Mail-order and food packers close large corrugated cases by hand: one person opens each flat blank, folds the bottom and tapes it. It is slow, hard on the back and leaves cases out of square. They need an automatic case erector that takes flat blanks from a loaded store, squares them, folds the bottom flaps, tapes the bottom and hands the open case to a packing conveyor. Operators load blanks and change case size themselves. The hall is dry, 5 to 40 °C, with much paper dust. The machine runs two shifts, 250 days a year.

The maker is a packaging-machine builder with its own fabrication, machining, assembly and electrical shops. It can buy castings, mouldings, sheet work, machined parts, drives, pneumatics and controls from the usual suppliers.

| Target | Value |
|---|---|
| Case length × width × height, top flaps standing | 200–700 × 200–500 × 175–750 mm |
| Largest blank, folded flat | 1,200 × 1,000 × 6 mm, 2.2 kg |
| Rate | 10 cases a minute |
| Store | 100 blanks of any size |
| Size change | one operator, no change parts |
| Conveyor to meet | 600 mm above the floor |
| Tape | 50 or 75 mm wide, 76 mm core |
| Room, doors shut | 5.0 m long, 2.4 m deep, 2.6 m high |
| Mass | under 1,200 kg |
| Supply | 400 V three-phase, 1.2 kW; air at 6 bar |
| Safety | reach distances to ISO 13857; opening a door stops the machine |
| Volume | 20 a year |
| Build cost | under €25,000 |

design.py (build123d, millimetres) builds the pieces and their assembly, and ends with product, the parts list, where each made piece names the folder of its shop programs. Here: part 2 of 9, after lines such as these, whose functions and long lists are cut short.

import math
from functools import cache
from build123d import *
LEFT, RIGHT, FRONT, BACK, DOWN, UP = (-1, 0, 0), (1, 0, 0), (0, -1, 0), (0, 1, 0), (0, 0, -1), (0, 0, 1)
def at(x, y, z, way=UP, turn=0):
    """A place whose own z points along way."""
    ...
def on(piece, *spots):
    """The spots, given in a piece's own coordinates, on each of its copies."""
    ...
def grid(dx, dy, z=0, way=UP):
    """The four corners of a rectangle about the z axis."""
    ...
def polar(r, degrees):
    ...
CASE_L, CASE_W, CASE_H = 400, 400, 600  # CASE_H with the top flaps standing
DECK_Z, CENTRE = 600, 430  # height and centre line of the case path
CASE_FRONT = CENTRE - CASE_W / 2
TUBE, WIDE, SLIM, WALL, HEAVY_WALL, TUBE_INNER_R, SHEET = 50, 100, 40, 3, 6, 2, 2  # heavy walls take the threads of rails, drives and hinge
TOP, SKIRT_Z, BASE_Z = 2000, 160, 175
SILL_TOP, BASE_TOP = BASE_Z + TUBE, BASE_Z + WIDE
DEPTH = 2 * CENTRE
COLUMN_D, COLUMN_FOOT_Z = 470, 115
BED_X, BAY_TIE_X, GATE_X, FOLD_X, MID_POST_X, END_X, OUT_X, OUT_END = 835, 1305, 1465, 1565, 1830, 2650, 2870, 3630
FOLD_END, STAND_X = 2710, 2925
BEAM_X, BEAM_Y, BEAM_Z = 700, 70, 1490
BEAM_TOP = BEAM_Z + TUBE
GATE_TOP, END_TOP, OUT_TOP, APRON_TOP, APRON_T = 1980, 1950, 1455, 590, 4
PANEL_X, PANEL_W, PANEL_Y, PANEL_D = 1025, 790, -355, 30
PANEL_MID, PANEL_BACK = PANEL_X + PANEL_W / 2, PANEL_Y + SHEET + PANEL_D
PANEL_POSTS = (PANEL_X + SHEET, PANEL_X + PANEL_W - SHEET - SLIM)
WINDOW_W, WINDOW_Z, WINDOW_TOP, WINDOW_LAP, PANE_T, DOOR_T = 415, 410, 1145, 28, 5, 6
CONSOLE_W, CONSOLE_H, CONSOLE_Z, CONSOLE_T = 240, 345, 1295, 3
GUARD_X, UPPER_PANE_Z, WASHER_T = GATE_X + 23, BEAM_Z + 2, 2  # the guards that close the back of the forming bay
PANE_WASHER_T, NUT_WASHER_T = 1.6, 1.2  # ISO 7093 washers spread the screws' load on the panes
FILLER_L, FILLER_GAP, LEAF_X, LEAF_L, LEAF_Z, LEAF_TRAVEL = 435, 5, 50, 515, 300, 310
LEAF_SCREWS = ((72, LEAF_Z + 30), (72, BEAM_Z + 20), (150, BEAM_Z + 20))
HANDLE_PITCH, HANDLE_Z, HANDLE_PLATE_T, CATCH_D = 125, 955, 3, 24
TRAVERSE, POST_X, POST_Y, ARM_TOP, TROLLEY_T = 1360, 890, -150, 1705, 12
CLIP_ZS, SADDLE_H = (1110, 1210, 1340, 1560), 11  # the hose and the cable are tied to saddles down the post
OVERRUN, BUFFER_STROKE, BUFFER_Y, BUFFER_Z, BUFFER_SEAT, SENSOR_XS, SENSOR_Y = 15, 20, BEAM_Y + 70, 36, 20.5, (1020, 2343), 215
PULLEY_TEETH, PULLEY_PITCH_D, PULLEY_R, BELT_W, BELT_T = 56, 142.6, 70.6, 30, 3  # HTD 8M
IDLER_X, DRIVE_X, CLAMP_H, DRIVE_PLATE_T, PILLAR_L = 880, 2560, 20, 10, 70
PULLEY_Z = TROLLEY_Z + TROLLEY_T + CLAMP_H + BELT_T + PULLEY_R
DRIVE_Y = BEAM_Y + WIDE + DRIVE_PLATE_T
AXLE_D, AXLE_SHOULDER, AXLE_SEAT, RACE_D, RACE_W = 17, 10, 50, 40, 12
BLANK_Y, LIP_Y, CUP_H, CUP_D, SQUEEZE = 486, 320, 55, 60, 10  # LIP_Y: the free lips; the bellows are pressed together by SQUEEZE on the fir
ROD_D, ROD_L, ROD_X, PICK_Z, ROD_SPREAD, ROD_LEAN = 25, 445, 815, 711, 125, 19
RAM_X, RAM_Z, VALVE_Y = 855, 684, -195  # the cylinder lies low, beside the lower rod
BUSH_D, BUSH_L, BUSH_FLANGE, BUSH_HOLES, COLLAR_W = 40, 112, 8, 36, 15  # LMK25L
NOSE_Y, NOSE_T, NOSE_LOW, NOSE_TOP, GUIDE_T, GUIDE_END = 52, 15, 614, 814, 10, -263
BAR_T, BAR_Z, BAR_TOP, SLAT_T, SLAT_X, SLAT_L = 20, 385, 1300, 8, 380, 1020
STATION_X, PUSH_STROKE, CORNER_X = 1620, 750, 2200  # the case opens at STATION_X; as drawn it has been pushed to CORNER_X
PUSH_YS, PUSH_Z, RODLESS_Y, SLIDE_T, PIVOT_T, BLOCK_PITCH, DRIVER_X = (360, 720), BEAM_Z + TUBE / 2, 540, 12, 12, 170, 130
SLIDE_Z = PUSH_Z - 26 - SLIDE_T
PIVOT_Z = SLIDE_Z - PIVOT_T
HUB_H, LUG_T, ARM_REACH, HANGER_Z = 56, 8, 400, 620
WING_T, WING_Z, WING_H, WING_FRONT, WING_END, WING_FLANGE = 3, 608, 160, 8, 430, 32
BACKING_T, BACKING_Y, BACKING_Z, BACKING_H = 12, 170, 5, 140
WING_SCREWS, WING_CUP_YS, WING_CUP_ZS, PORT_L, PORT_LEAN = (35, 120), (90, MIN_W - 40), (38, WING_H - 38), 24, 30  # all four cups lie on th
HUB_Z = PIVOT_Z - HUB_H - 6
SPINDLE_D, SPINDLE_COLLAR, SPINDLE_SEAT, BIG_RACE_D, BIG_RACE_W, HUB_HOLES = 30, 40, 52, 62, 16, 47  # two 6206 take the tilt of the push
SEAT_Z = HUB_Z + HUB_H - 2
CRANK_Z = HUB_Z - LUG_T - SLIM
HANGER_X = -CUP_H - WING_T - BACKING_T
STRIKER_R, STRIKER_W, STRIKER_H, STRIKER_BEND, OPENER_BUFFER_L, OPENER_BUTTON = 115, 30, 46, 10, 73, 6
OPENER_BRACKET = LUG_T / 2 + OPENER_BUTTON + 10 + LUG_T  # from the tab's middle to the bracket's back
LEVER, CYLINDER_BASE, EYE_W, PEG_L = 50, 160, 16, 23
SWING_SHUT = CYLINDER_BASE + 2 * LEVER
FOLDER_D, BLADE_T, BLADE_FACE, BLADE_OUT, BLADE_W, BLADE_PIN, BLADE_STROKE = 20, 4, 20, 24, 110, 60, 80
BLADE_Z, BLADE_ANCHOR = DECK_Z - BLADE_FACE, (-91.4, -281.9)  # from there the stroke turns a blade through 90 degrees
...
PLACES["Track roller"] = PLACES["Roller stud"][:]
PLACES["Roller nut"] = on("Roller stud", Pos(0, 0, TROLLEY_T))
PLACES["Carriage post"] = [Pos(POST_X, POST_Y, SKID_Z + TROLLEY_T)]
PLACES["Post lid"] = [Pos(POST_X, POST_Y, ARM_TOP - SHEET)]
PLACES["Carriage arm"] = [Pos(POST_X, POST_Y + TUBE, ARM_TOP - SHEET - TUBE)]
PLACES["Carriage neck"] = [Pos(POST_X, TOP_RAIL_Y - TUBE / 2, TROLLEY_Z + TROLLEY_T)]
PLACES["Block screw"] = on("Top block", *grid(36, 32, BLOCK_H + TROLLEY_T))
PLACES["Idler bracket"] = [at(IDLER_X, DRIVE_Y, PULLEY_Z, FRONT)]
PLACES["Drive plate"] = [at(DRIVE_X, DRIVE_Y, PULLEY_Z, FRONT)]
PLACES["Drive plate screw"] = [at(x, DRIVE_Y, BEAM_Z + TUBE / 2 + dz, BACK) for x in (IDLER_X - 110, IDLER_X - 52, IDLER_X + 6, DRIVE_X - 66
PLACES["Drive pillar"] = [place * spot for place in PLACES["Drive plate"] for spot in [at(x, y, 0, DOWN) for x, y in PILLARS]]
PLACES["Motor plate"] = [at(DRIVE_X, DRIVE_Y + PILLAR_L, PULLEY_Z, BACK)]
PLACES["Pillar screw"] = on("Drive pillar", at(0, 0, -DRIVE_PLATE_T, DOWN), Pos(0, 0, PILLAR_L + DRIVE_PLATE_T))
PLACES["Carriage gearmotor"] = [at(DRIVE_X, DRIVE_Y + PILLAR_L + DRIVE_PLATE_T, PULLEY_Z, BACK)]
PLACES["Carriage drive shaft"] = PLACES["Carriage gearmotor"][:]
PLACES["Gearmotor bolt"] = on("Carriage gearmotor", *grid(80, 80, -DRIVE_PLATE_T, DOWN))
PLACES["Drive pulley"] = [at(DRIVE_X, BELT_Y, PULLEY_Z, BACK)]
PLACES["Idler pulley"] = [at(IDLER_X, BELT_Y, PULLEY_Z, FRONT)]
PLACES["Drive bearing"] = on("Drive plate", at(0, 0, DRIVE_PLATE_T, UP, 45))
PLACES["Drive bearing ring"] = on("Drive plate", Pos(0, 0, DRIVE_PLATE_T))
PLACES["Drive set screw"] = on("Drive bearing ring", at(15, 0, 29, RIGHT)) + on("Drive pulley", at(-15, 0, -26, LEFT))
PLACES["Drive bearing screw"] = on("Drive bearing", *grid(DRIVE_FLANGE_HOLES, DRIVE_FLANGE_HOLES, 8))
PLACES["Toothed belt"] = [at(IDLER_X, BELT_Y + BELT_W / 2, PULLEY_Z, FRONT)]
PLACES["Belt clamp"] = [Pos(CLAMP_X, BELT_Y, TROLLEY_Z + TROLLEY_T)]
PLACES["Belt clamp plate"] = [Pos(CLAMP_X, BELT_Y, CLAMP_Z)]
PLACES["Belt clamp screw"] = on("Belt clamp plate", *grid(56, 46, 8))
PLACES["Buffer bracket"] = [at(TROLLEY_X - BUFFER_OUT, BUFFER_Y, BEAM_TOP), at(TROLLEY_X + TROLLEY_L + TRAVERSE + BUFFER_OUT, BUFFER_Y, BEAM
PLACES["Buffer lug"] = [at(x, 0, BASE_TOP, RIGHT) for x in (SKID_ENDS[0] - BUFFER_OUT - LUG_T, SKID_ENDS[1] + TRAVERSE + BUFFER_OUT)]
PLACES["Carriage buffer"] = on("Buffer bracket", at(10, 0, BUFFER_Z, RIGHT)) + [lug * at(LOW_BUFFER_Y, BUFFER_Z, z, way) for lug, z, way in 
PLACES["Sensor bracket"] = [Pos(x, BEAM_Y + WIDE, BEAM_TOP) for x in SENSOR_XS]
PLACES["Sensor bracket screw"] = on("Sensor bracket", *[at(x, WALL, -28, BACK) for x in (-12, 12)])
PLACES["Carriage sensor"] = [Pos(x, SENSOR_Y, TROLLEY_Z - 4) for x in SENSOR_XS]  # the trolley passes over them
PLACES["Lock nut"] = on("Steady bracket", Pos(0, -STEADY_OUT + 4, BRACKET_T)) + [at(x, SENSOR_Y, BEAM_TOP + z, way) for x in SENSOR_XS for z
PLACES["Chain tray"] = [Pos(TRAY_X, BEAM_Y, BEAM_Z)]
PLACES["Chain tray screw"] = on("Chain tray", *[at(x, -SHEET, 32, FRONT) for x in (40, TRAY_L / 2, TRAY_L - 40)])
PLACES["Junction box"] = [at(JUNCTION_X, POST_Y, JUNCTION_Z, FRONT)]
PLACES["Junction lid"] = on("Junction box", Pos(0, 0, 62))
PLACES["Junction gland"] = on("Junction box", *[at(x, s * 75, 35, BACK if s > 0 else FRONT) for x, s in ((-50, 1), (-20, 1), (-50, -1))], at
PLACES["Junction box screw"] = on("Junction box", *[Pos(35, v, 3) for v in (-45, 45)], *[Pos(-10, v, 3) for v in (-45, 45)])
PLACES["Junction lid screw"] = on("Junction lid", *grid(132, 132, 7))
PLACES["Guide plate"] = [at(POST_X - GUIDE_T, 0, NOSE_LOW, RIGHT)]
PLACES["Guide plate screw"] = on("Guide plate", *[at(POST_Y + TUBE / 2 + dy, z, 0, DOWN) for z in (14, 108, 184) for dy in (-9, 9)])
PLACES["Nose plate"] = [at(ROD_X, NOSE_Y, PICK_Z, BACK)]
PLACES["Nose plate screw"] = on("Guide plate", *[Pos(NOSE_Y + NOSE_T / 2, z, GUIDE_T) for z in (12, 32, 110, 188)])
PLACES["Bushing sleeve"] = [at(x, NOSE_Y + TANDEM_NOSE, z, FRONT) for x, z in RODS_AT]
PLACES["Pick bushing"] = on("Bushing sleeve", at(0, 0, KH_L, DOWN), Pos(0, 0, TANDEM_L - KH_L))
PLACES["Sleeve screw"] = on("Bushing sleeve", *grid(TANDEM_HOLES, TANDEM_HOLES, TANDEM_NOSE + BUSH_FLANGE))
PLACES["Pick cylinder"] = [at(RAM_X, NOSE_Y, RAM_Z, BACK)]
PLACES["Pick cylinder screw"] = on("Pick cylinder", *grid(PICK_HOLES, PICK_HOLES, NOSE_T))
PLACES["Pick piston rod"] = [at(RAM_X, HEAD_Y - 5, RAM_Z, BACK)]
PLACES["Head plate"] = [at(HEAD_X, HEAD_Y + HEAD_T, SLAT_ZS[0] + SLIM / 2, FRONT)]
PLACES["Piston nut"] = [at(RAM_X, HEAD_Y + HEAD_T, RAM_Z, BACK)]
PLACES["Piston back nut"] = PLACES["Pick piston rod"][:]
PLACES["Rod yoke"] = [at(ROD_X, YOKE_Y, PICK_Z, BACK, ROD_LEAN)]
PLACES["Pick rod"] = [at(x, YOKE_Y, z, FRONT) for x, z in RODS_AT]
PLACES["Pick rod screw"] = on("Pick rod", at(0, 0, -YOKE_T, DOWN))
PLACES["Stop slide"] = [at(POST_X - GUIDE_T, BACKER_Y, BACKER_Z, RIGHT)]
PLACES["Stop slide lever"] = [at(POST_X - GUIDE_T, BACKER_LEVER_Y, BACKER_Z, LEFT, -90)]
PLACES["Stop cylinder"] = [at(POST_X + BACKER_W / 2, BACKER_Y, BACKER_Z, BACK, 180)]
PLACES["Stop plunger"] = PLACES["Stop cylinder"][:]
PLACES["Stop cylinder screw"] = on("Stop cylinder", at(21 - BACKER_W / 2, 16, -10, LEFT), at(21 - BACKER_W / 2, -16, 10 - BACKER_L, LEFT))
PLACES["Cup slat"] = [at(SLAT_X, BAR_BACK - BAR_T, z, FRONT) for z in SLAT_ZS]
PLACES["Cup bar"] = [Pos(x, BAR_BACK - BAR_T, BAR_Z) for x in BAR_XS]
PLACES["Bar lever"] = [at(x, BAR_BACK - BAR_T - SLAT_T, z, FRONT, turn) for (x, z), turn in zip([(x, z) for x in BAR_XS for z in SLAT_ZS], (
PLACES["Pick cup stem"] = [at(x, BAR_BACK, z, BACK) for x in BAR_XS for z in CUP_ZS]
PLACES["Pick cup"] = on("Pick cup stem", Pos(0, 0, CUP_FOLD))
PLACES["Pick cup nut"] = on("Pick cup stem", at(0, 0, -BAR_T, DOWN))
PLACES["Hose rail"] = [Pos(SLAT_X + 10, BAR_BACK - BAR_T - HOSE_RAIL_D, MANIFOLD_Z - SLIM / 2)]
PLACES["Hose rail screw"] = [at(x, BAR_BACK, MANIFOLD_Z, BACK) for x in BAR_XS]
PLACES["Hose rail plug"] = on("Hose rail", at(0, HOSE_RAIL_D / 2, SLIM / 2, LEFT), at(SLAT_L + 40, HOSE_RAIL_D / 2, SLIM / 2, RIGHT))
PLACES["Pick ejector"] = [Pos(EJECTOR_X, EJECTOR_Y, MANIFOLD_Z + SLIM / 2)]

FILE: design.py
PLACES["Pick ejector screw"] = on("Pick ejector", Pos(-30, 0, 24), Pos(30, 0, 24))
PLACES["Pick valve"] = [at(POST_X - GUIDE_T, VALVE_Y, RAM_Z + 44, LEFT)]
PLACES["Pick valve screw"] = on("Pick valve", Pos(-24, 0, 20), Pos(24, 0, 20))

# Opening arm and pusher
PLACES["Rodless beam"] = [Pos(GATE_X, RODLESS_Y - SLIM / 2, BEAM_TOP)]
PLACES["Pusher shaft"] = [at(GATE_X + TUBE, y, PUSH_Z, RIGHT) for y in PUSH_YS]
PLACES["Pusher shaft screw"] = on("Pusher shaft", at(0, 0, -WALL, DOWN), Pos(0, 0, END_X - GATE_X - TUBE + WALL))
PLACES["Rodless cylinder"] = [at(STATION_X + PUSH_STROKE / 2 + DRIVER_X, RODLESS_Y, BEAM_TOP, DOWN)]
PLACES["Rodless screw"] = on("Rodless cylinder", *[at(s * (PUSH_STROKE / 2 + 80), 0, -WALL, DOWN) for s in (-1, 1)])
PLACES["Rodless driver"] = [Pos(CORNER_X + DRIVER_X, RODLESS_Y, SLIDE_Z + SLIDE_T)]
PLACES["Pusher block"] = [Pos(CORNER_X + x, y, SLIDE_Z + SLIDE_T) for y in PUSH_YS for x in (0, BLOCK_PITCH)]
PLACES["Pusher slide"] = [Pos(CORNER_X, PUSH_YS[0], SLIDE_Z)]
PLACES["Pusher block screw"] = on("Pusher block", *grid(100, 54, -SLIDE_T, DOWN))
PLACES["Coupling fork"] = on("Rodless driver", at(0, 0, -SLIDE_T, DOWN))
PLACES["Fork screw"] = on("Coupling fork", *grid(44, 64, LUG_T))
PLACES["Pivot plate"] = [Pos(CORNER_X, CASE_FRONT, PIVOT_Z)]
PLACES["Opener spindle"] = [at(CORNER_X, CASE_FRONT, SLIDE_Z, DOWN)]
PLACES["Pivot lever"] = [at(CORNER_X, CASE_FRONT + dy, PIVOT_Z, DOWN, 180) for dy in (215, 335)]
PLACES["Opener crank"] = [Pos(CORNER_X + HANGER_X, CASE_FRONT - 45, CRANK_Z)]
PLACES["Opener hanger"] = [Pos(CORNER_X + HANGER_X - SLIM, CASE_FRONT + ARM_REACH - SLIM, HANGER_Z)]
PLACES["Opener lever"] = [Pos(CORNER_X, CASE_FRONT, HUB_Z - LUG_T)]
PLACES["Cylinder peg"] = [Pos(CORNER_X + LEVER, CASE_FRONT + LEVER, HUB_Z), at(CORNER_X + LEVER, CASE_FRONT + LEVER + SWING_SHUT, PIVOT_Z, DOWN), at(SPINE_X - SLIM / 2, FEED_END - CYLINDER_BASE - FEED_STROKE, TABLE_Z + SLIM / 2, LEFT)]
PLACES["Opener hub"] = [Pos(CORNER_X, CASE_FRONT, HUB_Z)]
PLACES["Hub inner ring"] = [at(CORNER_X, CASE_FRONT, SEAT_Z - z, DOWN) for z in (0, SPINDLE_SEAT - BIG_RACE_W)]
PLACES["Hub outer ring"] = PLACES["Hub inner ring"][:]
PLACES["Hub spacer"] = [at(CORNER_X, CASE_FRONT, SEAT_Z - BIG_RACE_W, DOWN)]
PLACES["Spindle washer"] = [at(CORNER_X, CASE_FRONT, SEAT_Z - SPINDLE_SEAT, DOWN)]
PLACES["Spindle screw"] = on("Spindle washer", Pos(0, 0, 3))
PLACES["Opener hub screw"] = on("Opener hub", *[Pos(*polar(HUB_HOLES, a), 9) for a in (0, 90, 180, 270)])
PLACES["Opener plate"] = [at(CORNER_X + HANGER_X + BACKING_T, CASE_FRONT, WING_Z, RIGHT)]
PLACES["Opener backing"] = on("Opener plate", Pos(BACKING_Y, BACKING_Z, -BACKING_T))
PLACES["Opener plate screw"] = on("Opener plate", *[Pos(ARM_REACH - SLIM / 2, z, WING_T) for z in WING_SCREWS])
PLACES["Opener backing screw"] = on("Opener plate", *[Pos(BACKING_Y + 20, z, WING_T) for z in (BACKING_Z + 14, BACKING_Z + BACKING_H - 14)])
PLACES["Opener stud"] = on("Opener plate", *[Pos(y, z) for y in WING_CUP_YS for z in WING_CUP_ZS])
PLACES["Opener cup stem"] = [stud * at(0, 0, WING_T, UP, turn) for stud, turn in zip(PLACES["Opener stud"], (PORT_LEAN, -PORT_LEAN, 0, 0))]
PLACES["Opener cup"] = PLACES["Opener cup stem"][:]
PLACES["Opener ejector"] = [at(CORNER_X + HANGER_X - SLIM / 2, CASE_FRONT + ARM_REACH - SLIM, 1260, FRONT, 90)]
PLACES["Opener ejector screw"] = on("Opener ejector", Pos(-30, 0, 24), Pos(30, 0, 24))
PLACES["Opener bracket"] = on("Pivot plate", at(STRIKER_R, OPENER_BRACKET, 0, DOWN, -90), at(-OPENER_BRACKET, -STRIKER_R, 0, DOWN, 180))
PLACES["Opener buffer"] = on("Opener bracket", at(-LUG_T - 10, 0, BUFFER_Z, LEFT))
PLACES["Buffer bracket"] += PLACES["Opener bracket"]
PLACES["Buffer bracket screw"] = on("Buffer bracket", Pos(-45, -14, LUG_T), Pos(-45, 14, LUG_T))
PLACES["Buffer nut"] = [seat for buffer in ("Carriage buffer", "Opener buffer") for seat in on(buffer, Pos(0, 0, -10), at(0, 0, -10 - LUG_T, DOWN))]


# Flap folders
def across(x, k):
    """On the axis of long folder k: its own x points to the case, and its y up."""
    return at(x, LONG_SIDES[k][0], BLADE_Z, (RIGHT, LEFT)[k], 180 * k)


def astride(x, thickness):
    """A plate from x onward on each long folder."""
    return [across(x + k * thickness, k) for k in (0, 1)]


PLACES["Folder beam"] = [Pos(FOLD_X + TUBE, CENTRE - TUBE / 2, BASE_Z)]
PLACES["Folder base"] = [Pos(SHORT_X, CENTRE, SILL_TOP)]
PLACES["Folder cheek"] = on("Folder base", *[Pos(0, y, -CHEEK_H) for y in (-TUBE / 2 - LUG_T - 0.5, TUBE / 2)])
PLACES["Folder lever"] = on("Folder base", at(CHEEK_L / 2, -TUBE / 2 - 20, -20, FRONT))  # draws the rear cheek against the beam
PLACES["Short anchor"] = on("Folder base", at(SWING_SHUT + LEVER, SHORT_LEVER_Y + LUG_T, SHORT_Z - LEVER - SILL_TOP, FRONT))
PLACES["Long anchor"] = [place * Pos(*BLADE_ANCHOR) for place in astride(LONG_CYLINDER_X + EYE_W / 2, LUG_T)]
PLACES["Pillow block"] = on("Folder base", *[at(0, y, FOLDER_BASE_T, UP, 90) for y in SHORT_BEARINGS])
PLACES["Pillow ring"] = on("Pillow block", at(0, 0, PILLOW_H, RIGHT))
PLACES["Pillow ring screw"] = on("Pillow ring", at(0, FOLDER_D / 2 + 5, 14.5, BACK))
PLACES["Pillow screw"] = on("Pillow block", Pos(0, -40, 9), Pos(0, 40, 9))
PLACES["Short shaft"] = on("Folder base", at(0, SHORT_BEARINGS[0] - 12, SHORT_Z - SILL_TOP, BACK))
PLACES["Short arm"] = on("Folder base", at(0, LUG_T / 2, SHORT_Z - SILL_TOP, FRONT, SHORT_UP))
PLACES["Short lever"] = on("Folder base", at(0, SHORT_LEVER_Y + LUG_T, SHORT_Z - SILL_TOP, FRONT, 225 + SHORT_UP))
PLACES["Short paddle"] = on("Short arm", at(0, PADDLE_Z, LUG_T / 2, BACK))
PLACES["Paddle finger"] = on("Short paddle", *[at(FINGER_PIVOT[0], s * FINGER_PIVOT[1], LUG_T, UP, s * FINGER_SPLAY) for s in (-1, 1)])
PLACES["Finger pivot screw"] = on("Paddle finger", Pos(0, 0, PADDLE_T))
PLACES["Finger lever"] = [finger * Rot(0, 0, -s * FINGER_SPLAY / 2) * at(FINGER_CLAMP_R, 0, PADDLE_T, UP, 180) for finger, s in zip(PLACES["Paddle finger"], (-1, 1))]
PLACES["Long shaft"] = [at(x, y, BLADE_Z, way) for y, s in LONG_SIDES for x, way in ((LONG_X, RIGHT), (LONG_END, LEFT))]
PLACES["Long arm"] = [astride(x, LUG_T)[k] for k in (0, 1) for x in LONG_ARM_XS]
PLACES["Long lever"] = astride(LONG_CYLINDER_X + EYE_W / 2, LUG_T) + [at(KICKER_X, CENTRE + LUG_T / 2, BLADE_Z, FRONT, -90)]
PLACES["Folding bar"] = [across(sum(BLADE_XS) / 2, k) for k in (0, 1)]
PLACES["Flap plough"] = [across(PLOUGH_X, k) * Pos(-TUBE, LONG_BEAM_Z + TUBE / 2 - BLADE_Z) for k in (0, 1)]
PLACES["Plough screw"] = on("Flap plough", *[at(-PADDLE_T, 0, s * (PLOUGH_L / 2 - 40), LEFT) for s in (-1, 1)])
PLACES["Long beam"] = [Pos(LONG_BEAM_X, y - s * TUBE / 2, LONG_BEAM_Z + TUBE / 2) * Rot(90 - 90 * s, 0, 0) * Pos(0, -TUBE / 2, -TUBE / 2) for y, s in LONG_SIDES]
PLACES["Long beam screw"] = on("Long beam", *[at(x - LONG_BEAM_X, WALL, TUBE / 2, BACK) for x in LONG_BEAM_XS])
PLACES["Beam glide"] = [Pos(FOLD_X + TUBE / 2, y - s * TUBE / 2, SILL_TOP) for y, s in LONG_SIDES]
PLACES["Glide screw"] = on("Beam glide", *[at(x, 0, 10, DOWN) for x in (-10, 10)])
PLACES["Long stand"] = [astride(x, STAND_T)[k] for k in (0, 1) for x in (LONG_X - STAND_GAP - STAND_T, LONG_END + STAND_GAP)]
PLACES["Kicker stand"] = [at(KICKER_X, CENTRE + y, BLADE_Z, FRONT) for y in (KICKER_L / 2 + STAND_GAP + STAND_T, -KICKER_L / 2 - STAND_GAP)]
PLACES["Kicker anchor"] = [at(KICKER_X + BLADE_ANCHOR[0], CENTRE + LUG_T / 2, BLADE_Z + BLADE_ANCHOR[1], FRONT)]
PLACES["Kicker shaft"] = [at(KICKER_X, CENTRE + KICKER_L / 2, BLADE_Z, FRONT)]
PLACES["Kicker blade"] = [at(KICKER_X, CENTRE, BLADE_Z, FRONT, -90)]
BLADE_ENDS = on("Long shaft", at(0, 0, 0, DOWN)) + on("Kicker shaft", at(0, 0, 0, DOWN), Pos(0, 0, KICKER_L))
PLACES["Blade bush"] = [end * Pos(0, 0, STAND_GAP) for end in BLADE_ENDS]

# Side belts and tape head
PLACES["Near belt housing"] = [Pos(SIDE_IDLER_X, CENTRE - SIDE_OFFSET, SIDE_Z)]
PLACES["Far belt housing"] = [Pos(SIDE_IDLER_X, CENTRE + SIDE_OFFSET, SIDE_Z)]
PLACES["Belt floor"] = [PLACES["Near belt housing"][0], PLACES["Far belt housing"][0] * Pos(0, 0, SIDE_T) * Rot(180, 0, 0)]
PLACES["Near carrier"] = PLACES["Near belt housing"][:]
PLACES["Far carrier"] = PLACES["Far belt housing"][:]
PLACES["Belt backing"] = [Pos(SIDE_IDLER_X + 75, CENTRE - s * (CASE_W / 2 + BELT_T + SLIM / 2) - SLIM / 2, SIDE_Z + SIDE_T) for s in (1, -1)]
PLACES["Backing screw"] = on("Belt backing", *[Pos(x - 75, SLIM / 2, SIDE_H - SIDE_T) for x in BACKING_SCREWS])
PLACES["Side belt"] = [Pos(SIDE_IDLER_X, CENTRE - s * SIDE_OFFSET, SIDE_Z + (SIDE_H - SIDE_BELT_W) / 2) for s in (1, -1)]
PLACES["Side idler"] = [Pos(SIDE_IDLER_X, CENTRE - s * SIDE_OFFSET, SIDE_Z + SIDE_T + 2) for s in (1, -1)]
PLACES["Side drive pulley"] = on("Side idler", Pos(SIDE_SPAN, 0))
PLACES["Near gearmotor"] = on("Near belt housing", Pos(SIDE_SPAN, 0, SIDE_H))
PLACES["Far gearmotor"] = on("Far belt housing", Pos(SIDE_SPAN, 0, SIDE_H))
PLACES["Gear hub"] = PLACES["Near gearmotor"] + PLACES["Far gearmotor"]
PLACES["Side drive shaft"] = on("Gear hub", Pos(0, 0, -SIDE_SHAFT_LOW))
PLACES["Gear hub washer"] = on("Gear hub", Pos(0, 0, GEAR_TOP))
PLACES["Gear hub screw"] = on("Gear hub washer", Pos(0, 0, PANE_WASHER_T))
PLACES["Pulley key"], PLACES["Gearbox key"] = (on("Side drive shaft", at(floor, 0, z, RIGHT, 90)) for width, length, floor, z in SIDE_KEYS)
PLACES["Side motor bolt"] = on("Near gearmotor", *grid(76, 64, 7)) + on("Far gearmotor", *grid(76, 64, 7))
PLACES["Steady housing"] = on("Side drive pulley", at(0, 0, -SIDE_T - 2, DOWN))
PLACES["Steady housing screw"] = on("Steady housing", *[Pos(*polar(30, a), 7) for a in (0, 120, 240)])
PLACES["Cross shaft"] = [at(x, 2 * APRON_T, WIDTH_Z, BACK) for x in CROSS_SHAFT_XS]
PLACES["Cross shaft screw"] = on("Cross shaft", at(0, 0, -APRON_T, DOWN))
PLACES["Side bushing"] = [at(x, CENTRE - s * (SIDE_OFFSET + CARRIER_Y), WIDTH_Z, way) for s, way in ((1, FRONT), (-1, BACK)) for x in CROSS_SHAFT_XS]
PLACES["Side bushing screw"] = on("Side bushing", *grid(BUSH_HOLES, BUSH_HOLES, 3))
PLACES["Width collar"] = [place * spot for place in PLACES["Side bushing"][::2] for spot in (Pos(0, 0, BUSH_FLANGE + SIDE_OUT), at(0, 0, BUSH_FLANGE - BUSH_L - SIDE_IN, DOWN))]
PLACES["Width screw"] = [at(WIDTH_SCREW_XS[0], -75, WIDTH_Z, BACK)]
PLACES["Second width screw"] = [at(WIDTH_SCREW_XS[1], -5, WIDTH_Z, BACK)]
PLACES["Far width screw"] = [at(WIDTH_SCREW_XS[0], CENTRE + 0.5, WIDTH_Z, BACK)]
PLACES["Second far screw"] = [at(WIDTH_SCREW_XS[1], CENTRE + 0.5, WIDTH_Z, BACK)]
PLACES["Width coupling"] = [at(x, CENTRE - COUPLING_L / 2, WIDTH_Z, BACK) for x in WIDTH_SCREW_XS]
PLACES["Loose crank"] = [at(WIDTH_SCREW_XS[0], SCREW_TAIL + 2, WIDTH_Z, BACK, 90)]
PLACES["Loose crank screw"] = on("Loose crank", at(-SQUARE / 2 - 5, 0, 9, LEFT))
PLACES["Width nut"] = [at(x, CENTRE - s * (SIDE_OFFSET + CARRIER_Y), WIDTH_Z, way, 90) for s, way in ((1, FRONT), (-1, BACK)) for x in WIDTH_SCREW_XS]
PLACES["Width nut screw"] = on("Width nut", *[Pos(s * NUT_HOLES / 2, 0, 10) for s in (-1, 1)])
PLACES["Width bearing"] = [at(x, y, WIDTH_Z, BACK, 90) for x, ys in zip(WIDTH_SCREW_XS, ((TUBE, DEPTH), (2 * APRON_T, DEPTH - APRON_T))) for y in ys]
PLACES["Width bearing screw"] = on("Width bearing", *[Pos(s * FLANGE_HOLES / 2, 0, 8) for s in (-1, 1)])
PLACES["Width sprocket"] = [at(x, DEPTH + FLANGE_H + SPROCKET_L + 1, WIDTH_Z, FRONT) for x in WIDTH_SCREW_XS]
PLACES["Width set screw"] = on("Width sprocket", at(JOURNAL_D / 2 + 12, 0, 15, RIGHT))
PLACES["Width chain"] = PLACES["Width sprocket"][:1]
PLACES["Width counter"] = [at(WIDTH_SCREW_XS[0], 0, WIDTH_Z, FRONT)]
PLACES["Counter screw"] = on("Width counter", Pos(0, 26, 8))
PLACES["Deck post"] = [Pos(x, CENTRE - TUBE / 2, SILL_TOP) for x in (STAND_X, OUT_END)]
PLACES["Deck bearer"] = on("Deck post", Pos(TUBE / 2, TUBE / 2, DECK_Z - DECK_T - 24 - SILL_TOP))
PLACES["Deck"] = [Pos(DECK_X, CENTRE, DECK_Z)]
PLACES["Tape head rod"] = [at(TAPE_X + x, CENTRE + DECK_T - DECK_W / 2, DECK_Z - 25, BACK) for x in TAPE_RODS]
PLACES["Deck screw"] = [at(x, CENTRE + s * DECK_W / 2, z, way) for s, way in ((-1, FRONT), (1, BACK)) for x, z in ((STAND_X + TUBE / 2, DECK_Z - 20), (OUT_END + TUBE / 2, DECK_Z - 20), *[(TAPE_X + rod, DECK_Z - 25) for rod in TAPE_RODS])]
PLACES["Tape head"] = [Pos(TAPE_X, CENTRE, DECK_Z)]
PLACES["Tape arm"] = on("Tape head", at(WIPER_XS[0], 0, WIPER_Z, FRONT, WIPER_UP), at(WIPER_XS[1], 0, WIPER_Z, BACK, WIPER_UP - 180))
PLACES["Tape roller"] = on("Tape arm", Pos(WIPER_L, 0))
LINK_PINS = [(arm * Pos(*polar(s * ROCKER_R, ROCKER_TURN))).position for arm, s in zip(PLACES["Tape arm"], (-1, 1))]
PLACES["Tape link"] = [Plane(LINK_PINS[0], x_dir=LINK_PINS[1] - LINK_PINS[0], z_dir=FRONT).location]
PLACES["Tape blade"] = on("Tape head", at(KNIFE_X, 0, KNIFE_Z, FRONT))
PLACES["Tape spring"] = [at(*LINK_PINS[0], FRONT) * Pos(0, 0, SPRING_Y), *on("Tape blade", Pos(0, -KNIFE_TAIL, -SPRING_Y))]
PLACES["Tape roll"] = on("Tape head", at(210, 0, REEL_Z, BACK))

# Top plate
PLACES["Top plate"] = [Pos(LID_X, CENTRE, LID_Z)]
PLACES["Top plate stud"] = [Pos(MAST_X + 60, CENTRE, LID_Z) * spot for spot in grid(240, 70)]
PLACES["Mast foot"] = [Pos(MAST_X + 60, CENTRE, LID_Z + SHEET)]
PLACES["Top plate nut"] = on("Top plate stud", Pos(0, 0, SHEET + MAST_FOOT_T))
PLACES["Mast"] = [Pos(MAST_X - SLIM / 2, CENTRE - SLIM / 2, LID_Z + SHEET + MAST_FOOT_T)]
PLACES["Mast bracket"] = [Pos(MAST_X + SLIM / 2, CENTRE, CHANNEL_TOP + NUT_BOSS - NUT_BRACKET_T + LID_DOWN)]
PLACES["Mast bracket screw"] = on("Mast bracket", *[at(NUT_BRACKET_T, 0, NUT_BRACKET_DROP + z, RIGHT) for z in (22, 48)])
PLACES["Wheel beam"] = [Pos(MAST_SCREW_X, CENTRE, CHANNEL_TOP)]
PLACES["Mast guide"] = [Pos(MAST_X, CENTRE, z) for z in (BEAM_Z - GUIDE_H, BEAM_TOP)]
PLACES["Guide washer"] = [at(END_X + TUBE / 2, CENTRE + s * 24, z, way) for z, way in ((BEAM_TOP + GUIDE_H, UP), (CHANNEL_TOP - CHANNEL_T, DOWN)) for s in (-1, 1)]
PLACES["Mast guide screw"] = on("Guide washer", Pos(0, 0, 2))[:2]
PLACES["Mast guide nut"] = on("Mast guide screw", at(0, 0, -TUBE - 2 * GUIDE_H - CHANNEL_T - 4, DOWN))
PLACES["Mast screw"] = [Pos(MAST_SCREW_X, CENTRE, MAST_SCREW_Z)]
PLACES["Mast nut"] = on("Mast bracket", at(MAST_SCREW_X - MAST_X - SLIM / 2, 0, NUT_BRACKET_T, UP, 90))
PLACES["Mast nut screw"] = on("Mast nut", *[Pos(s * NUT_HOLES / 2, 0, 10) for s in (-1, 1)])
PLACES["Bevel gearbox"] = [at(MAST_SCREW_X, CENTRE, BEVEL_Z, UP, 90)]
PLACES["Bevel output"] = on("Wheel beam", Pos(0, 0, -CHANNEL_T - BEVEL_HUB_L))
PLACES["Bevel input"] = on("Bevel gearbox", at(0, 0, 0, FRONT))
PLACES["Gearbox screw"] = on("Bevel gearbox", *[at(s * (BEVEL_W / 2 + 10), 0, BEVEL_W / 2 - LUG_T, DOWN) for s in (-1, 1)])
PLACES["Width coupling"] += on("Bevel input", Pos(0, 0, BEVEL_STUB + 0.5 - COUPLING_L / 2))
PLACES["Wheel shaft"] = on("Bevel input", Pos(0, 0, BEVEL_STUB + 1))
PLACES["Wheel lug"] = on("Bevel input", Pos(0, 0, WHEEL_LUG))
PLACES["Mast bearing"] = on("Wheel lug", Pos(0, 0, LUG_T))
PLACES["Mast bearing screw"] = on("Mast bearing", *[Pos(s * FLANGE_HOLES / 2, 0, 8) for s in (-1, 1)])
PLACES["Mast handwheel"] = on("Bevel input", Pos(0, 0, WHEEL_OUT))
PLACES["Handwheel pin"] = on("Bevel output", at(0, -18, PIN_Z, BACK)) + on("Mast handwheel", at(0, -18, -PIN_Z, BACK))
PLACES["Flag lug"] = [at(FLAG_X, FLAG_Y + FLAG_T, LID_Z + FLAG_Z, FRONT)]
PLACES["Case flag"] = on("Flag lug", Pos(0, 0, (FLAG_T + EYE_W) / 2))
PLACES["Flag pad"] = on("Case flag", at(22 - FLAG_TOE, -FLAG_L, FLAG_T / 2, FRONT))

# Magazine
PLACES["Magazine front rail"] = [Pos(MAG_FAR_LEFT - 45, MAG_FRONT - TUBE / 2, BASE_Z)]
PLACES["Magazine side rail"] = [Pos(x - TUBE / 2, MAG_FRONT + TUBE / 2, BASE_Z) for x in (MAG_LEFT, MAG_RIGHT)]
PLACES["Magazine rear rail"] = [Pos(MAG_LEFT + TUBE / 2, MAG_REAR - TUBE / 2, BASE_Z)]
PLACES["Lift post"] = [Pos(MAG_LEFT - TUBE / 2, LIFT_POST_Y, BASE_Z - SLIM)]
PLACES["Lift post cap"] = [Pos(MAG_LEFT, MAG_REAR, LIFT_POST_TOP)]
PLACES["Magazine bolt"] = [at(x, COLUMN_D + TUBE - WALL, BASE_Z + TUBE / 2, FRONT) for x in range(300, 1421, 224)]
PLACES["Lift bearing"] = [at(x, y, SILL_TOP, UP, 90 * (y == MAG_REAR)) for x, y in LIFT_SCREWS] + [at(*LIFT_SCREWS[0], LIFT_POST_TOP + LUG_T, UP, 90)]
PLACES["Lift bearing screw"] = on("Lift bearing", *[Pos(s * FLANGE_HOLES / 2, 0, 8) for s in (-1, 1)])
PLACES["Lift screw"] = [Pos(x, y, BASE_Z - SPROCKET_L - 1) for x, y in LIFT_SCREWS]
PLACES["Lift sprocket"] = PLACES["Lift screw"][:]
PLACES["Lift set screw"] = on("Lift sprocket", at(JOURNAL_D / 2 + 12, 0, 15, RIGHT))
PLACES["Lift chain"] = [Pos(0, 0, BASE_Z - SPROCKET_L - 1)]
PLACES["Chain guide"] = [at(850, MAG_FRONT, BASE_Z, DOWN), at(955, MAG_REAR, BASE_Z, DOWN, 180), at(MAG_RIGHT, 860, BASE_Z, DOWN, -90)]
PLACES["Chain guide screw"] = on("Chain guide", *[Pos(x, 0, 30) for x in (-40, 40)])
PLACES["Lift collar"] = [Pos(*LIFT_SCREWS[0], z) for z in (TABLE_Z + SLIM - 15 - LIFT_DOWN - COLLAR_W, TABLE_Z + SLIM + 20 + LIFT_UP)]
PLACES["Crank hub"] = [at(*LIFT_SCREWS[0], LIFT_POST_TOP + LUG_T + FLANGE_H, UP, 120)]
PLACES["Crank arm"] = on("Crank hub", Pos(0, 0, 20))
PLACES["Crank set screw"] = on("Crank hub", at(-JOURNAL_D / 2 - 12, 0, 9, LEFT))
PLACES["Crank handle"] = on("Crank arm", Pos(CRANK_R, 0, LUG_T))
PLACES["Table front tube"] = [Pos(MAG_FAR_LEFT + EAR_REACH, MAG_FRONT - SLIM / 2, TABLE_Z)]
PLACES["Table rear tube"] = [Pos(MAG_LEFT + EAR_REACH, MAG_REAR - SLIM / 2, TABLE_Z)]
PLACES["Table spine"] = [Pos(SPINE_X - SLIM / 2, MAG_REAR + SLIM / 2, TABLE_Z)]
PLACES["Table ear"] = [at(x, y, TABLE_Z + SLIM, UP, 180 * (x == MAG_RIGHT)) for x, y in LIFT_SCREWS]
PLACES["Lift nut"] = on("Table ear", at(0, 0, 0, DOWN))
PLACES["Lift nut screw"] = on("Lift nut", *[Pos(s * NUT_HOLES / 2, 0, 10) for s in (-1, 1)])
PLACES["Feed rail"] = [at(x + s * 32, (FEED_START + FEED_END) / 2, FEED_Z, UP, 90 - 90 * s) for x, s in zip(FEED_XS, FEED_SIDES)]
FEED_SEATS = on("Feed rail", *[at(FEED_RAIL_T, s * (FEED_END - FEED_START) / 2, 0, RIGHT) for s in (-1, 1)])
PLACES["Feed bearing"] = FEED_SEATS[:1] + FEED_SEATS[4:]
PLACES["Backstop"] = FEED_SEATS[1:2]
PLACES["Backstop ring"] = PLACES["Backstop"][:]
PLACES["Feed bearing screw"] = [place for piece in ("Feed bearing", "Backstop") for place in on(piece, *[Pos(s * FLANGE_HOLES / 2, 0, 8) for s in (-1, 1)])]
PLACES["Feed shaft"] = [at(FEED_XS[0] - 45, y, FEED_Z, RIGHT) for y in (FEED_START, FEED_END)]
PLACES["Feed pulley"] = [at(x + s * 31, y, FEED_Z, (-s, 0, 0)) for y in (FEED_START, FEED_END) for x, s in zip(FEED_XS, FEED_SIDES)]
PLACES["Feed belt"] = [at(x - FEED_W / 2, FEED_START, FEED_Z, RIGHT) for x in FEED_XS]
PLACES["Feed lever"] = [at(SPINE_X - SLIM / 2 - PEG_L, FEED_END, FEED_Z, RIGHT)]
PLACES["Feed clutch"] = PLACES["Feed lever"][:]
PLACES["Feed set screw"] = [place * Rot(0, 0, turn) * at(JOURNAL_D / 2 + 12, 0, z, RIGHT) for hub, z in (("Feed pulley", 68), ("Feed clutch", 21), ("Backstop ring", FLANGE_H + 9)) for place in PLACES[hub] for turn in (0, 90)]
PLACES["Table nose"] = [Pos(NOSE_X, BLANK_Y - DECK_T, TABLE_Z - DECK_T)]
PLACES["Nose ledge"] = [Pos(NOSE_X, BLANK_Y, TABLE_TOP - DECK_T)]
PLACES["Table nose screw"] = [at(x, MAG_FRONT, TABLE_Z - DECK_T, DOWN) for x in (320, 680, 1040, 1400)]
PLACES["Follower stay"] = [at(SPINE_X, y, TABLE_TOP - ROD_D / 2, FRONT) for y in (MAG_FRONT + SLIM / 2 + LUG_T, SPINE_END + LUG_T)]
PLACES["Follower shaft"] = [at(SPINE_X, MAG_FRONT + SLIM / 2 + LUG_T, TABLE_TOP - ROD_D / 2, BACK)]
PLACES["Follower shaft screw"] = [at(SPINE_X, MAG_FRONT + SLIM / 2, TABLE_TOP - ROD_D / 2, FRONT), at(SPINE_X, SPINE_END + LUG_T, TABLE_TOP - ROD_D / 2, BACK)]
PLACES["Follower"] = [at(SPINE_X, FOLLOWER_Y + FOLLOWER_T, TABLE_TOP - ROD_D / 2, FRONT)]
PLACES["Follower stub"] = [Pos(SPINE_X + x - SLIM / 2, FOLLOWER_Y - STUB_L, TABLE_TOP + 35) for x in (0, 200)]
PLACES["Follower face"] = [at(SPINE_X, FOLLOWER_Y - STUB_L, TABLE_TOP, FRONT)]
PLACES["Follower arm"] = [at(SPINE_X + 30, FOLLOWER_Y - STUB_L + FACE_T, FOLLOWER_ARM_Z, FRONT)]
PLACES["Follower arm screw"] = on("Follower arm", *[at(x, 0, 0, DOWN) for x in (-48, -12)])
PLACES["Spring reel"] = [Pos(REEL_X, MAG_FRONT, TABLE_Z + SLIM)]
PLACES["Spring reel screw"] = on("Spring reel", *[Pos(x, 0, 3) for x in (-24, 24)])
PLACES["Follower bushing"] = on("Follower", Pos(0, 0, -BUSH_FLANGE))
PLACES["Follower bushing screw"] = on("Follower bushing", *grid(BUSH_HOLES, BUSH_HOLES, 0, DOWN))
PLACES["Door handle"] += [at(SPINE_X + 105, FOLLOWER_Y + FOLLOWER_T, TABLE_TOP + 60, BACK, 90)]
PLACES["Follower handle screw"] = [PLACES["Door handle"][-1] * at(0, s * HANDLE_PITCH / 2, -FOLLOWER_T, DOWN) for s in (-1, 1)]
PLACES["Catch post"] = [Pos(SPINE_X, CATCH_Y, TABLE_TOP)]
PLACES["Follower catch"] = [at(SPINE_X + CATCH_POST / 2 + (EYE_W - CATCH_T) / 2, CATCH_Y, CATCH_Z, RIGHT)]
PLACES["Catch stop"] = [at(SPINE_X + CATCH_POST / 2, CATCH_Y, CATCH_Z - CATCH_LEG, RIGHT)]

# Magazine gate
PLACES["Gate end plate"] = [at(WIDE, COLUMN_D - TUBE, GATE_Z, RIGHT)]
PLACES["Gate far plate"] = [at(GATE_X - END_PLATE_T, COLUMN_D, GATE_Z, RIGHT)]
PLACES["Gate plate screw"] = [at(WIDE + END_PLATE_T, COLUMN_D - TUBE / 2, GATE_Z + dz, RIGHT) for dz in (-20, 30)] + [at(GATE_X - END_PLATE_T, COLUMN_D + TUBE / 2, GATE_Z + dz, LEFT) for dz in (-52, 52)]
PLACES["Gate shaft"] = [at(WIDE + END_PLATE_T + SHIM, y, GATE_Z, RIGHT) for y in GATE_SHAFT_YS]
PLACES["Shaft shim"] = [at(END_X, y, PUSH_Z, LEFT) for y in PUSH_YS] + on("Gate shaft", Pos(0, 0, -SHIM))
PLACES["Gate shaft screw"] = on("Gate shaft", at(0, 0, -END_PLATE_T - SHIM, DOWN)) + [at(GATE_X, GATE_SHAFT_YS[1], GATE_Z, RIGHT)]
PLACES["Gate post screw"] = [at(GATE_X + HEAVY_WALL, GATE_SHAFT_YS[0], GATE_Z, RIGHT)]
PLACES["Gate upright"] = [Pos(GATE_FACE - SLIM, GATE_Y, GATE_LOW)]
PLACES["Gate head"] = [at(GATE_FACE - SLIM - END_PLATE_T, GATE_HEAD_Y, GATE_Z, RIGHT)]
PLACES["Gate pad"] = [at(GATE_FACE - SLIM - END_PLATE_T / 2, COLUMN_D + TUBE - PAD_T, PAD_Z, BACK)]
PLACES["Gate track"] = [at(TRACK_X, COLUMN_D + TUBE + LUG_T, PAD_Z - 15, FRONT)]
PLACES["Gate track screw"] = [at(x, COLUMN_D + TUBE + LUG_T, GATE_TOP - TUBE / 2, BACK) for x in range(TRACK_X + 30, TRACK_X + TRACK_L, 210)]
PLACES["Gate lock lug"] = [at(GATE_FACE - SLIM, GATE_HEAD_Y + LUG_T, BEAM_TOP, FRONT)]
PLACES["Gate knob"] = [at(GATE_FACE + 68, GATE_SHAFT_YS[0] - ROD_D / 2 - 30.5, GATE_Z, FRONT)]
PLACES["Gate bushing"] = [at(GATE_FACE - SLIM - END_PLATE_T, y, GATE_Z, LEFT) for y in GATE_SHAFT_YS]
PLACES["Gate bushing screw"] = on("Gate bushing", *grid(BUSH_HOLES, BUSH_HOLES, 3))
PLACES["Gate collar"] = [PLACES["Gate bushing"][1] * spot for spot in (Pos(0, 0, BUSH_FLANGE + GATE_OUT), at(0, 0, BUSH_FLANGE - BUSH_L - GATE_IN, DOWN))]
PLACES["Gate screw"] = [at(WIDE - FLANGE_H - COLLAR_W, GATE_SCREW_Y, GATE_SCREW_Z, RIGHT)]
PLACES["Journal collar"] = PLACES["Gate screw"][:]  # holds the screw at its left bearing; it floats in the right one
PLACES["Journal collar"] += [at(WIDTH_SCREW_XS[1], 2 * APRON_T + FLANGE_H, WIDTH_Z, BACK)]
PLACES["Gate nut"] = [at(GATE_FACE - SLIM - END_PLATE_T, GATE_SCREW_Y, GATE_SCREW_Z, LEFT)]
PLACES["Gate nut screw"] = on("Gate nut", *[Pos(s * NUT_HOLES / 2, 0, 10) for s in (-1, 1)])
PLACES["Gate bearing"] = [at(x, GATE_SCREW_Y, GATE_SCREW_Z, LEFT, 90) for x in (WIDE, GATE_X - END_PLATE_T)]
PLACES["Gate bearing screw"] = on("Gate bearing", *[Pos(s * FLANGE_HOLES / 2, 0, 8) for s in (-1, 1)])
PLACES["Left stack guide"] = [Pos(GUIDE_FACE - SLIM, GATE_Y + SLIM + k * GUIDE_SETBACK, z - SLIM / 2) for k, z in enumerate(GUIDE_ZS)]
PLACES["Right stack guide"] = [Pos(GATE_X, COLUMN_D + TUBE + k * GUIDE_SETBACK, z - SLIM / 2) for k, z in enumerate(GUIDE_ZS)]
PLACES["Guide riser"] = [Pos(x, y + GUIDE_SETBACK, GUIDE_ZS[0] + SLIM / 2) for x, y in ((GUIDE_FACE - BAR_T - 5, GATE_Y + SLIM), (GATE_X, COLUMN_D + TUBE))]
PLACES["Guide handle"] = [at(GUIDE_FACE - SLIM, GATE_Y + GUIDE_L, GUIDE_ZS[0], LEFT)]
PLACES["Retainer rod"] = [Pos(RETAINER_X, GATE_Y + CLAMP_ROD, RETAINER_Z)]
PLACES["Retainer lug"] = on("Retainer rod", at(0, 0, 0, DOWN), Pos(0, 0, RETAINER_L))
PLACES["Retainer screw"] = on("Retainer lug", Pos(0, 0, ROD_LUG_T))
PLACES["Retainer clamp"] = [Pos(RETAINER_X, GATE_Y, z - CLAMP_L / 2) for z in RETAINER_CLAMPS]
PLACES["Thumb screw"] = on("Retainer clamp", at(0, CLAMP_ROD - RETAINER_D / 2 - THUMB_L, CLAMP_L / 2, FRONT))
PLACES["Wing stop screw"] = on("Retainer clamp", at(10 - CLAMP_WING, -WING_GAP - CLAMP_WING_T, CLAMP_L / 2, FRONT))
PLACES["Right retainer"] = [Pos(GATE_X, BLANK_Y, RETAINER_Z)]
PLACES["Filler panel"] = [at(GATE_FACE - SLIM, GATE_Y - FILLER_GAP, TABLE_TOP - 10, FRONT)]
PLACES["Flap guide"] = [at(GATE_FACE - SLIM / 2, GATE_Y - FILLER_GAP, GATE_LOW, FRONT)]
PLACES["Filler screw"] = on("Filler panel", *[Pos(SLIM / 2 - 2, z, SHEET) for z in (250, 1030)]) + on("Flap guide", *[Pos(0, z, WALL) for z in (15, 55)])
PLACES["Filler spacer"] = [at(screw.position.X, GATE_Y, screw.position.Z, FRONT) for screw in PLACES["Filler screw"]]
PLACES["Filler leaf"] = [at(LEAF_X, COLUMN_D + WASHER_T + SHEET, LEAF_Z, FRONT)]
PLACES["Leaf screw"] = [at(x, COLUMN_D + WASHER_T + SHEET, z, BACK) for x, z in LEAF_SCREWS]
PLACES["Guard washer"] = on("Leaf screw", at(0, 0, -SHEET, DOWN)) + on("Upper pane screw", at(0, 0, -PANE_WASHER_T - DOOR_T, DOWN))[3:]
PLACES["Top bar stay"] = [at(WIDE, COLUMN_D - TOP_BAR_T, TOP_BAR_Z, FRONT)]
PLACES["Top bar"] = [Pos(WIDE + 8, COLUMN_D - TOP_BAR_T, TOP_BAR_Z - SLIM / 2)]
PLACES["Top bar lever"] = [at(WIDE + 28, COLUMN_D - TOP_BAR_T - LUG_T, TOP_BAR_Z, FRONT, -90)]
PLACES["Top bar clamp"] = [at(GATE_X + TUBE / 2, COLUMN_D - TOP_BAR_T, TOP_BAR_Z, FRONT, -90)]
PLACES["Top finger"] = [Pos(FINGER_X, COLUMN_D, TOP_BAR_Z)]
PLACES["Finger screw"] = on("Top finger", at(0, SHEET, 0, BACK))
PLACES["Long scale"] = [at(GATE_FACE - 9, GATE_Y, RETAINER_CLAMPS[1] + 20, FRONT)]
PLACES["Short scale"] = [at(GATE_FACE - 9, GATE_Y, RETAINER_CLAMPS[1] - 170, FRONT), at(GATE_X + 37, COLUMN_D, TOP_BAR_Z + 50, FRONT)]
PLACES["Shutter post"] = [Pos(SHUTTER_X - 10, COLUMN_D + TUBE - PANEL_D, SILL_TOP)]
PLACES["Shutter case"] = [Pos(0, SHUTTER_Y, 0)]
PLACES["Shutter curtain"] = [Pos(0, SHUTTER_Y, SHUTTER_EDGE)]
PLACES["Shutter screw"] = [at(x, COLUMN_D + TUBE + 6, z, BACK) for x in (SHUTTER_X + 6, SHUTTER_END - 6) for z in SHUTTER_SCREW_ZS]
PLACES["Shutter lock"] = on("Shutter curtain", at(SHUTTER_X + SHUTTER_RAIL_W + 16, 12, 16, RIGHT), at(SHUTTER_END - SHUTTER_RAIL_W - 16, 12, 16, LEFT))  # their tips bear on the rails
PLACES["Gate hood"] = [Pos(HOOD_X, 0, 0)]
PLACES["Hood cheek"] = [at(HOOD_X - SHEET, 0, 0, RIGHT)]
PLACES["Hood screw"] = [Pos(x, COLUMN_D + 30, GATE_TOP + SHEET) for x in HOOD_SCREWS]
PLACES["Hood foot screw"] = [at(x, SHUTTER_Y + SHUTTER_CASE + SHEET, HOOD_Z - 22, BACK) for x in HOOD_SCREWS]

# Bearing cartridges
PLACES["Stub axle"] = [at(IDLER_X, DRIVE_Y, PULLEY_Z, BACK), *on("Side idler", at(0, 0, SIDE_H - 2 * SIDE_T - 2, DOWN))]
PLACES["Axle screw"] = [PLACES["Stub axle"][0] * at(0, 0, -DRIVE_PLATE_T, DOWN)]
PLACES["Inner ring"] = on("Stub axle", Pos(0, 0, AXLE_SHOULDER), Pos(0, 0, AXLE_SHOULDER + AXLE_SEAT - RACE_W)) + on("Steady housing", Pos(0, 0, 20))
PLACES["Outer ring"] = PLACES["Inner ring"][:]
PLACES["Bearing spacer"] = on("Stub axle", Pos(0, 0, AXLE_SHOULDER + RACE_W)) + on("Steady housing", Pos(0, 0, -SIDE_T - 2))
PLACES["End washer"] = on("Stub axle", Pos(0, 0, AXLE_SHOULDER + AXLE_SEAT))[:1] + on("Steady housing", Pos(0, 0, 20 + RACE_W))
PLACES["End screw"] = on("End washer", Pos(0, 0, 2))
PLACES["Idler sleeve"] = on("Side idler", Pos(0, 0, -2))
PLACES["Jack collar"] = on("Side idler", Pos(0, 0, SIDE_H - SIDE_T - 2), at(0, 0, -SIDE_T - 2, DOWN))
PLACES["Idler top screw"] = on("Jack collar", Pos(0, 0, JACK_H))[::2]
PLACES["Idler foot screw"] = on("Jack collar", Pos(0, 0, JACK_H))[1::2]
PLACES["Jack block"] = on("Jack collar", Pos(JACK_X, 0))
PLACES["Jack screw"] = on("Jack collar", at(12 + 40, 0, JACK_H / 2, RIGHT))

# Swing cylinders
PLACES["Swing barrel"] = [aim.location for aim in AIMS[:2]]
PLACES["Flap barrel"] = [aim.location for aim in AIMS[2:5]]
PLACES["Feed barrel"] = [AIMS[5].location]
PLACES["Rod end"] = [Plane(swing[4], x_dir=aim.x_dir, z_dir=aim.z_dir).location for swing, aim in zip(SWINGS, AIMS)]
PLACES["Swing rod"] = PLACES["Rod end"][:2]
PLACES["Flap rod"] = PLACES["Rod end"][2:5]
PLACES["Feed rod"] = PLACES["Rod end"][5:]
PLACES["Rod nut"] = on("Rod end", Pos(0, 0, -48))
PLACES["Pivot screw"] = [at(*swing[3 + k], swing[5][k]) * Pos(0, 0, -EYE_W / 2) for k in (0, 1) for swing in SWINGS] + BLADE_ENDS + on("Catch stop", Pos(0, CATCH_LEG)) + on("Flag lug", Pos(0, 0, FLAG_T))

# Controls
PLACES["Console plate"] = [at(PANEL_MID, PANEL_Y, CONSOLE_Z, FRONT)]
PLACES["Console screw"] = on("Console plate", *[Pos(0, CONSOLE_H / 2) * spot for spot in grid(CONSOLE_W - 36, CONSOLE_H - 40, CONSOLE_T)])
PLACES["Display"] = on("Console plate", Pos(0, HMI_Z, CONSOLE_T))
PLACES["Display screen"] = PLACES["Display"][:]
PLACES["Display key"] = on("Display", *[Pos(-54 + 22 * i, -38 - 19 * j, 14) for i in range(4) for j in range(2)])
PLACES["Display screw"] = on("Display", *grid(162, 132, -CONSOLE_T, DOWN))
PLACES["Reset button"] = on("Console plate", Pos(-BUTTON_PITCH, BUTTON_ZS[0], CONSOLE_T))
PLACES["Start button"] = on("Console plate", Pos(0, BUTTON_ZS[0], CONSOLE_T))
PLACES["Stop button"] = on("Console plate", Pos(BUTTON_PITCH, BUTTON_ZS[0], CONSOLE_T))
PLACES["Mode switch"] = on("Console plate", Pos(BUTTON_PITCH, BUTTON_ZS[1], CONSOLE_T))
PLACES["Emergency stop"] = on("Console plate", Pos(-BUTTON_PITCH, BUTTON_ZS[1], CONSOLE_T + 1)) + [at(-SHEET - 64, STOP_BOX_Y, STOP_BOX_Z, LEFT)]
PLACES["Stop legend"] = on("Console plate", Pos(-BUTTON_PITCH, BUTTON_ZS[1], CONSOLE_T))

PLACES["Contact block"] = on("Console plate", *[at(k * BUTTON_PITCH, BUTTON_ZS[0], 0, DOWN) for k in (-1, 0, 1)], *[at(k * BUTTON_PITCH, BUTTON_ZS[1], 0, DOWN) for k in (-1, 1)])
PLACES["Stop box"] = [at(-SHEET, STOP_BOX_Y, STOP_BOX_Z, LEFT)]
PLACES["Stop box screw"] = on("Stop box", *grid(30, 58, 6)[::3])
PLACES["Stop box nut"] = on("Stop box screw", at(0, 0, -6 - SHEET, DOWN))
PLACES["Stop box gland"] = on("Stop box", at(0, 38, 34, BACK))
PLACES["Column grommet"] = [at(-SHEET, 313, 1551, LEFT), at(-SHEET, STOP_BOX_Y, STOP_BOX_Z - 85, LEFT)]
PLACES["Cable saddle"] = [at(0, y, z, RIGHT) for y, z in ((394, 1646), (271, 274), (271, 249))]
PLACES["Saddle screw"] = on("Cable saddle", at(0, 0, -SHEET, DOWN))
PLACES["Cable saddle"] += [at(POST_X, POST_Y + TUBE / 2, z, LEFT) for z in CLIP_ZS]
PLACES["Beacon bracket"] = [Pos(END_X + TUBE, BEACON_Y, BEACON_Z)]
PLACES["Beacon bracket screw"] = [at(END_X + TUBE + 4, BEACON_Y + s * 26, END_TOP - TUBE / 2, RIGHT) for s in (-1, 1)]
PLACES["Beacon"] = [Pos(BEACON_X, BEACON_Y, BEACON_Z)]
PLACES["Blue lens"] = on("Beacon", Pos(0, 0, 22))
PLACES["Amber lens"] = on("Beacon", Pos(0, 0, 22 + TIER))
PLACES["Red lens"] = on("Beacon", Pos(0, 0, 22 + 2 * TIER))
PLACES["Beacon screw"] = on("Beacon", at(0, -24, -4, DOWN), at(0, 24, -4, DOWN))
PLACES["Door switch"] = [at(PANEL_POSTS[0], PANEL_Y + SWITCH_Y, SWITCH_Z, LEFT), at(PANEL_POSTS[1] + SLIM, PANEL_Y + SWITCH_Y, SWITCH_Z, RIGHT), at(OUT_X, SWITCH_Y, SWITCH_Z + 50, RIGHT)]
PLACES["Door switch screw"] = on("Door switch", Pos(0, -10, 8), Pos(0, 10, 8))
PLACES["Door key"] = [at(*(place * Pos(-SWITCH_FACE - KEY_T, 0, KEY_OUT)).position, BACK) for place in PLACES["Door switch"]]
PLACES["Door key screw"] = on("Door key", *[at(0, s * 20, -DOOR_T, DOWN) for s in (-1, 1)])
PLACES["Photocell"] = [at(GATE_X + TUBE / 2, COLUMN_D, DECK_Z - 60, FRONT, -90), at(GATE_X + BAR_T / 2, BLANK_Y + 150, GUIDE_ZS[0] + SLIM / 2, UP, 90), *on("Flag lug", at(45, -8, 4.5, BACK, 180)),
                       at(GATE_EYE_X, BLANK_Y, TABLE_TOP - DECK_T - 12, BACK, 180)]
PLACES["Photocell screw"] = on("Photocell", Pos(-12, 0, 12), Pos(12, 0, 12))
PLACES["Cabinet"] = [at(CABINET_X + CABINET_W, DEPTH + SHEET, CABINET_Z, BACK, 180)]
PLACES["Cabinet screw"] = on("Cabinet", *[Pos(u, v, 1.5) for u in (32, CABINET_W - 32) for v in (40, CABINET_W - 40)])
PLACES["Cabinet door"] = on("Cabinet", Pos(0, 0, CABINET_D))
PLACES["Cabinet pin"] = on("Cabinet", *[at(CABINET_PIN[0], v - 25, CABINET_PIN[1], BACK) for v in CABINET_HINGES])
PLACES["DIN rail"] = on("Cabinet", *[Pos(70, v, 6) for v in DIN_ZS])
PLACES["End bracket"] = [place * Pos(x, 0, 1) for place, end in zip(PLACES["DIN rail"], DIN_ENDS) for x in (DIN_START - 6, end + 6)]
PLACES["DIN rail screw"] = on("End bracket", Pos(0, 0, 20))
PLACES["Isolator"] = [PLACES["DIN rail"][0] * Pos(DIN_START, 0)]
PLACES["Breaker"] = [PLACES["DIN rail"][0] * Pos(DIN_START + k * POLES_W, 0) for k in (1, 2)]
PLACES["Motor breaker"] = [PLACES["DIN rail"][0] * Pos(DIN_START + k * POLES_W, 0) for k in (3, 4)]
PLACES["Power supply"] = [PLACES["DIN rail"][0] * Pos(DIN_START + 5 * POLES_W, 0)]
PLACES["Inverter"] = [PLACES["DIN rail"][0] * Pos(DIN_ENDS[0] - 80, 0)]
PLACES["Controller"] = [PLACES["DIN rail"][1] * Pos(DIN_START, 0)]
PLACES["Safety relay"] = [PLACES["DIN rail"][1] * Pos(DIN_ENDS[1] - 5 * POLES_W, 0)]
PLACES["Contactor"] = [PLACES["DIN rail"][1] * Pos(DIN_ENDS[1] - 4 * POLES_W + k * POLES_W, 0) for k in range(4)]
PLACES["Terminal row"] = [PLACES["DIN rail"][2] * Pos(DIN_START, 0)]
PLACES["Valve bank"] = [at(VALVES_X, DEPTH + SHEET, VALVES_Z, BACK, 180)]
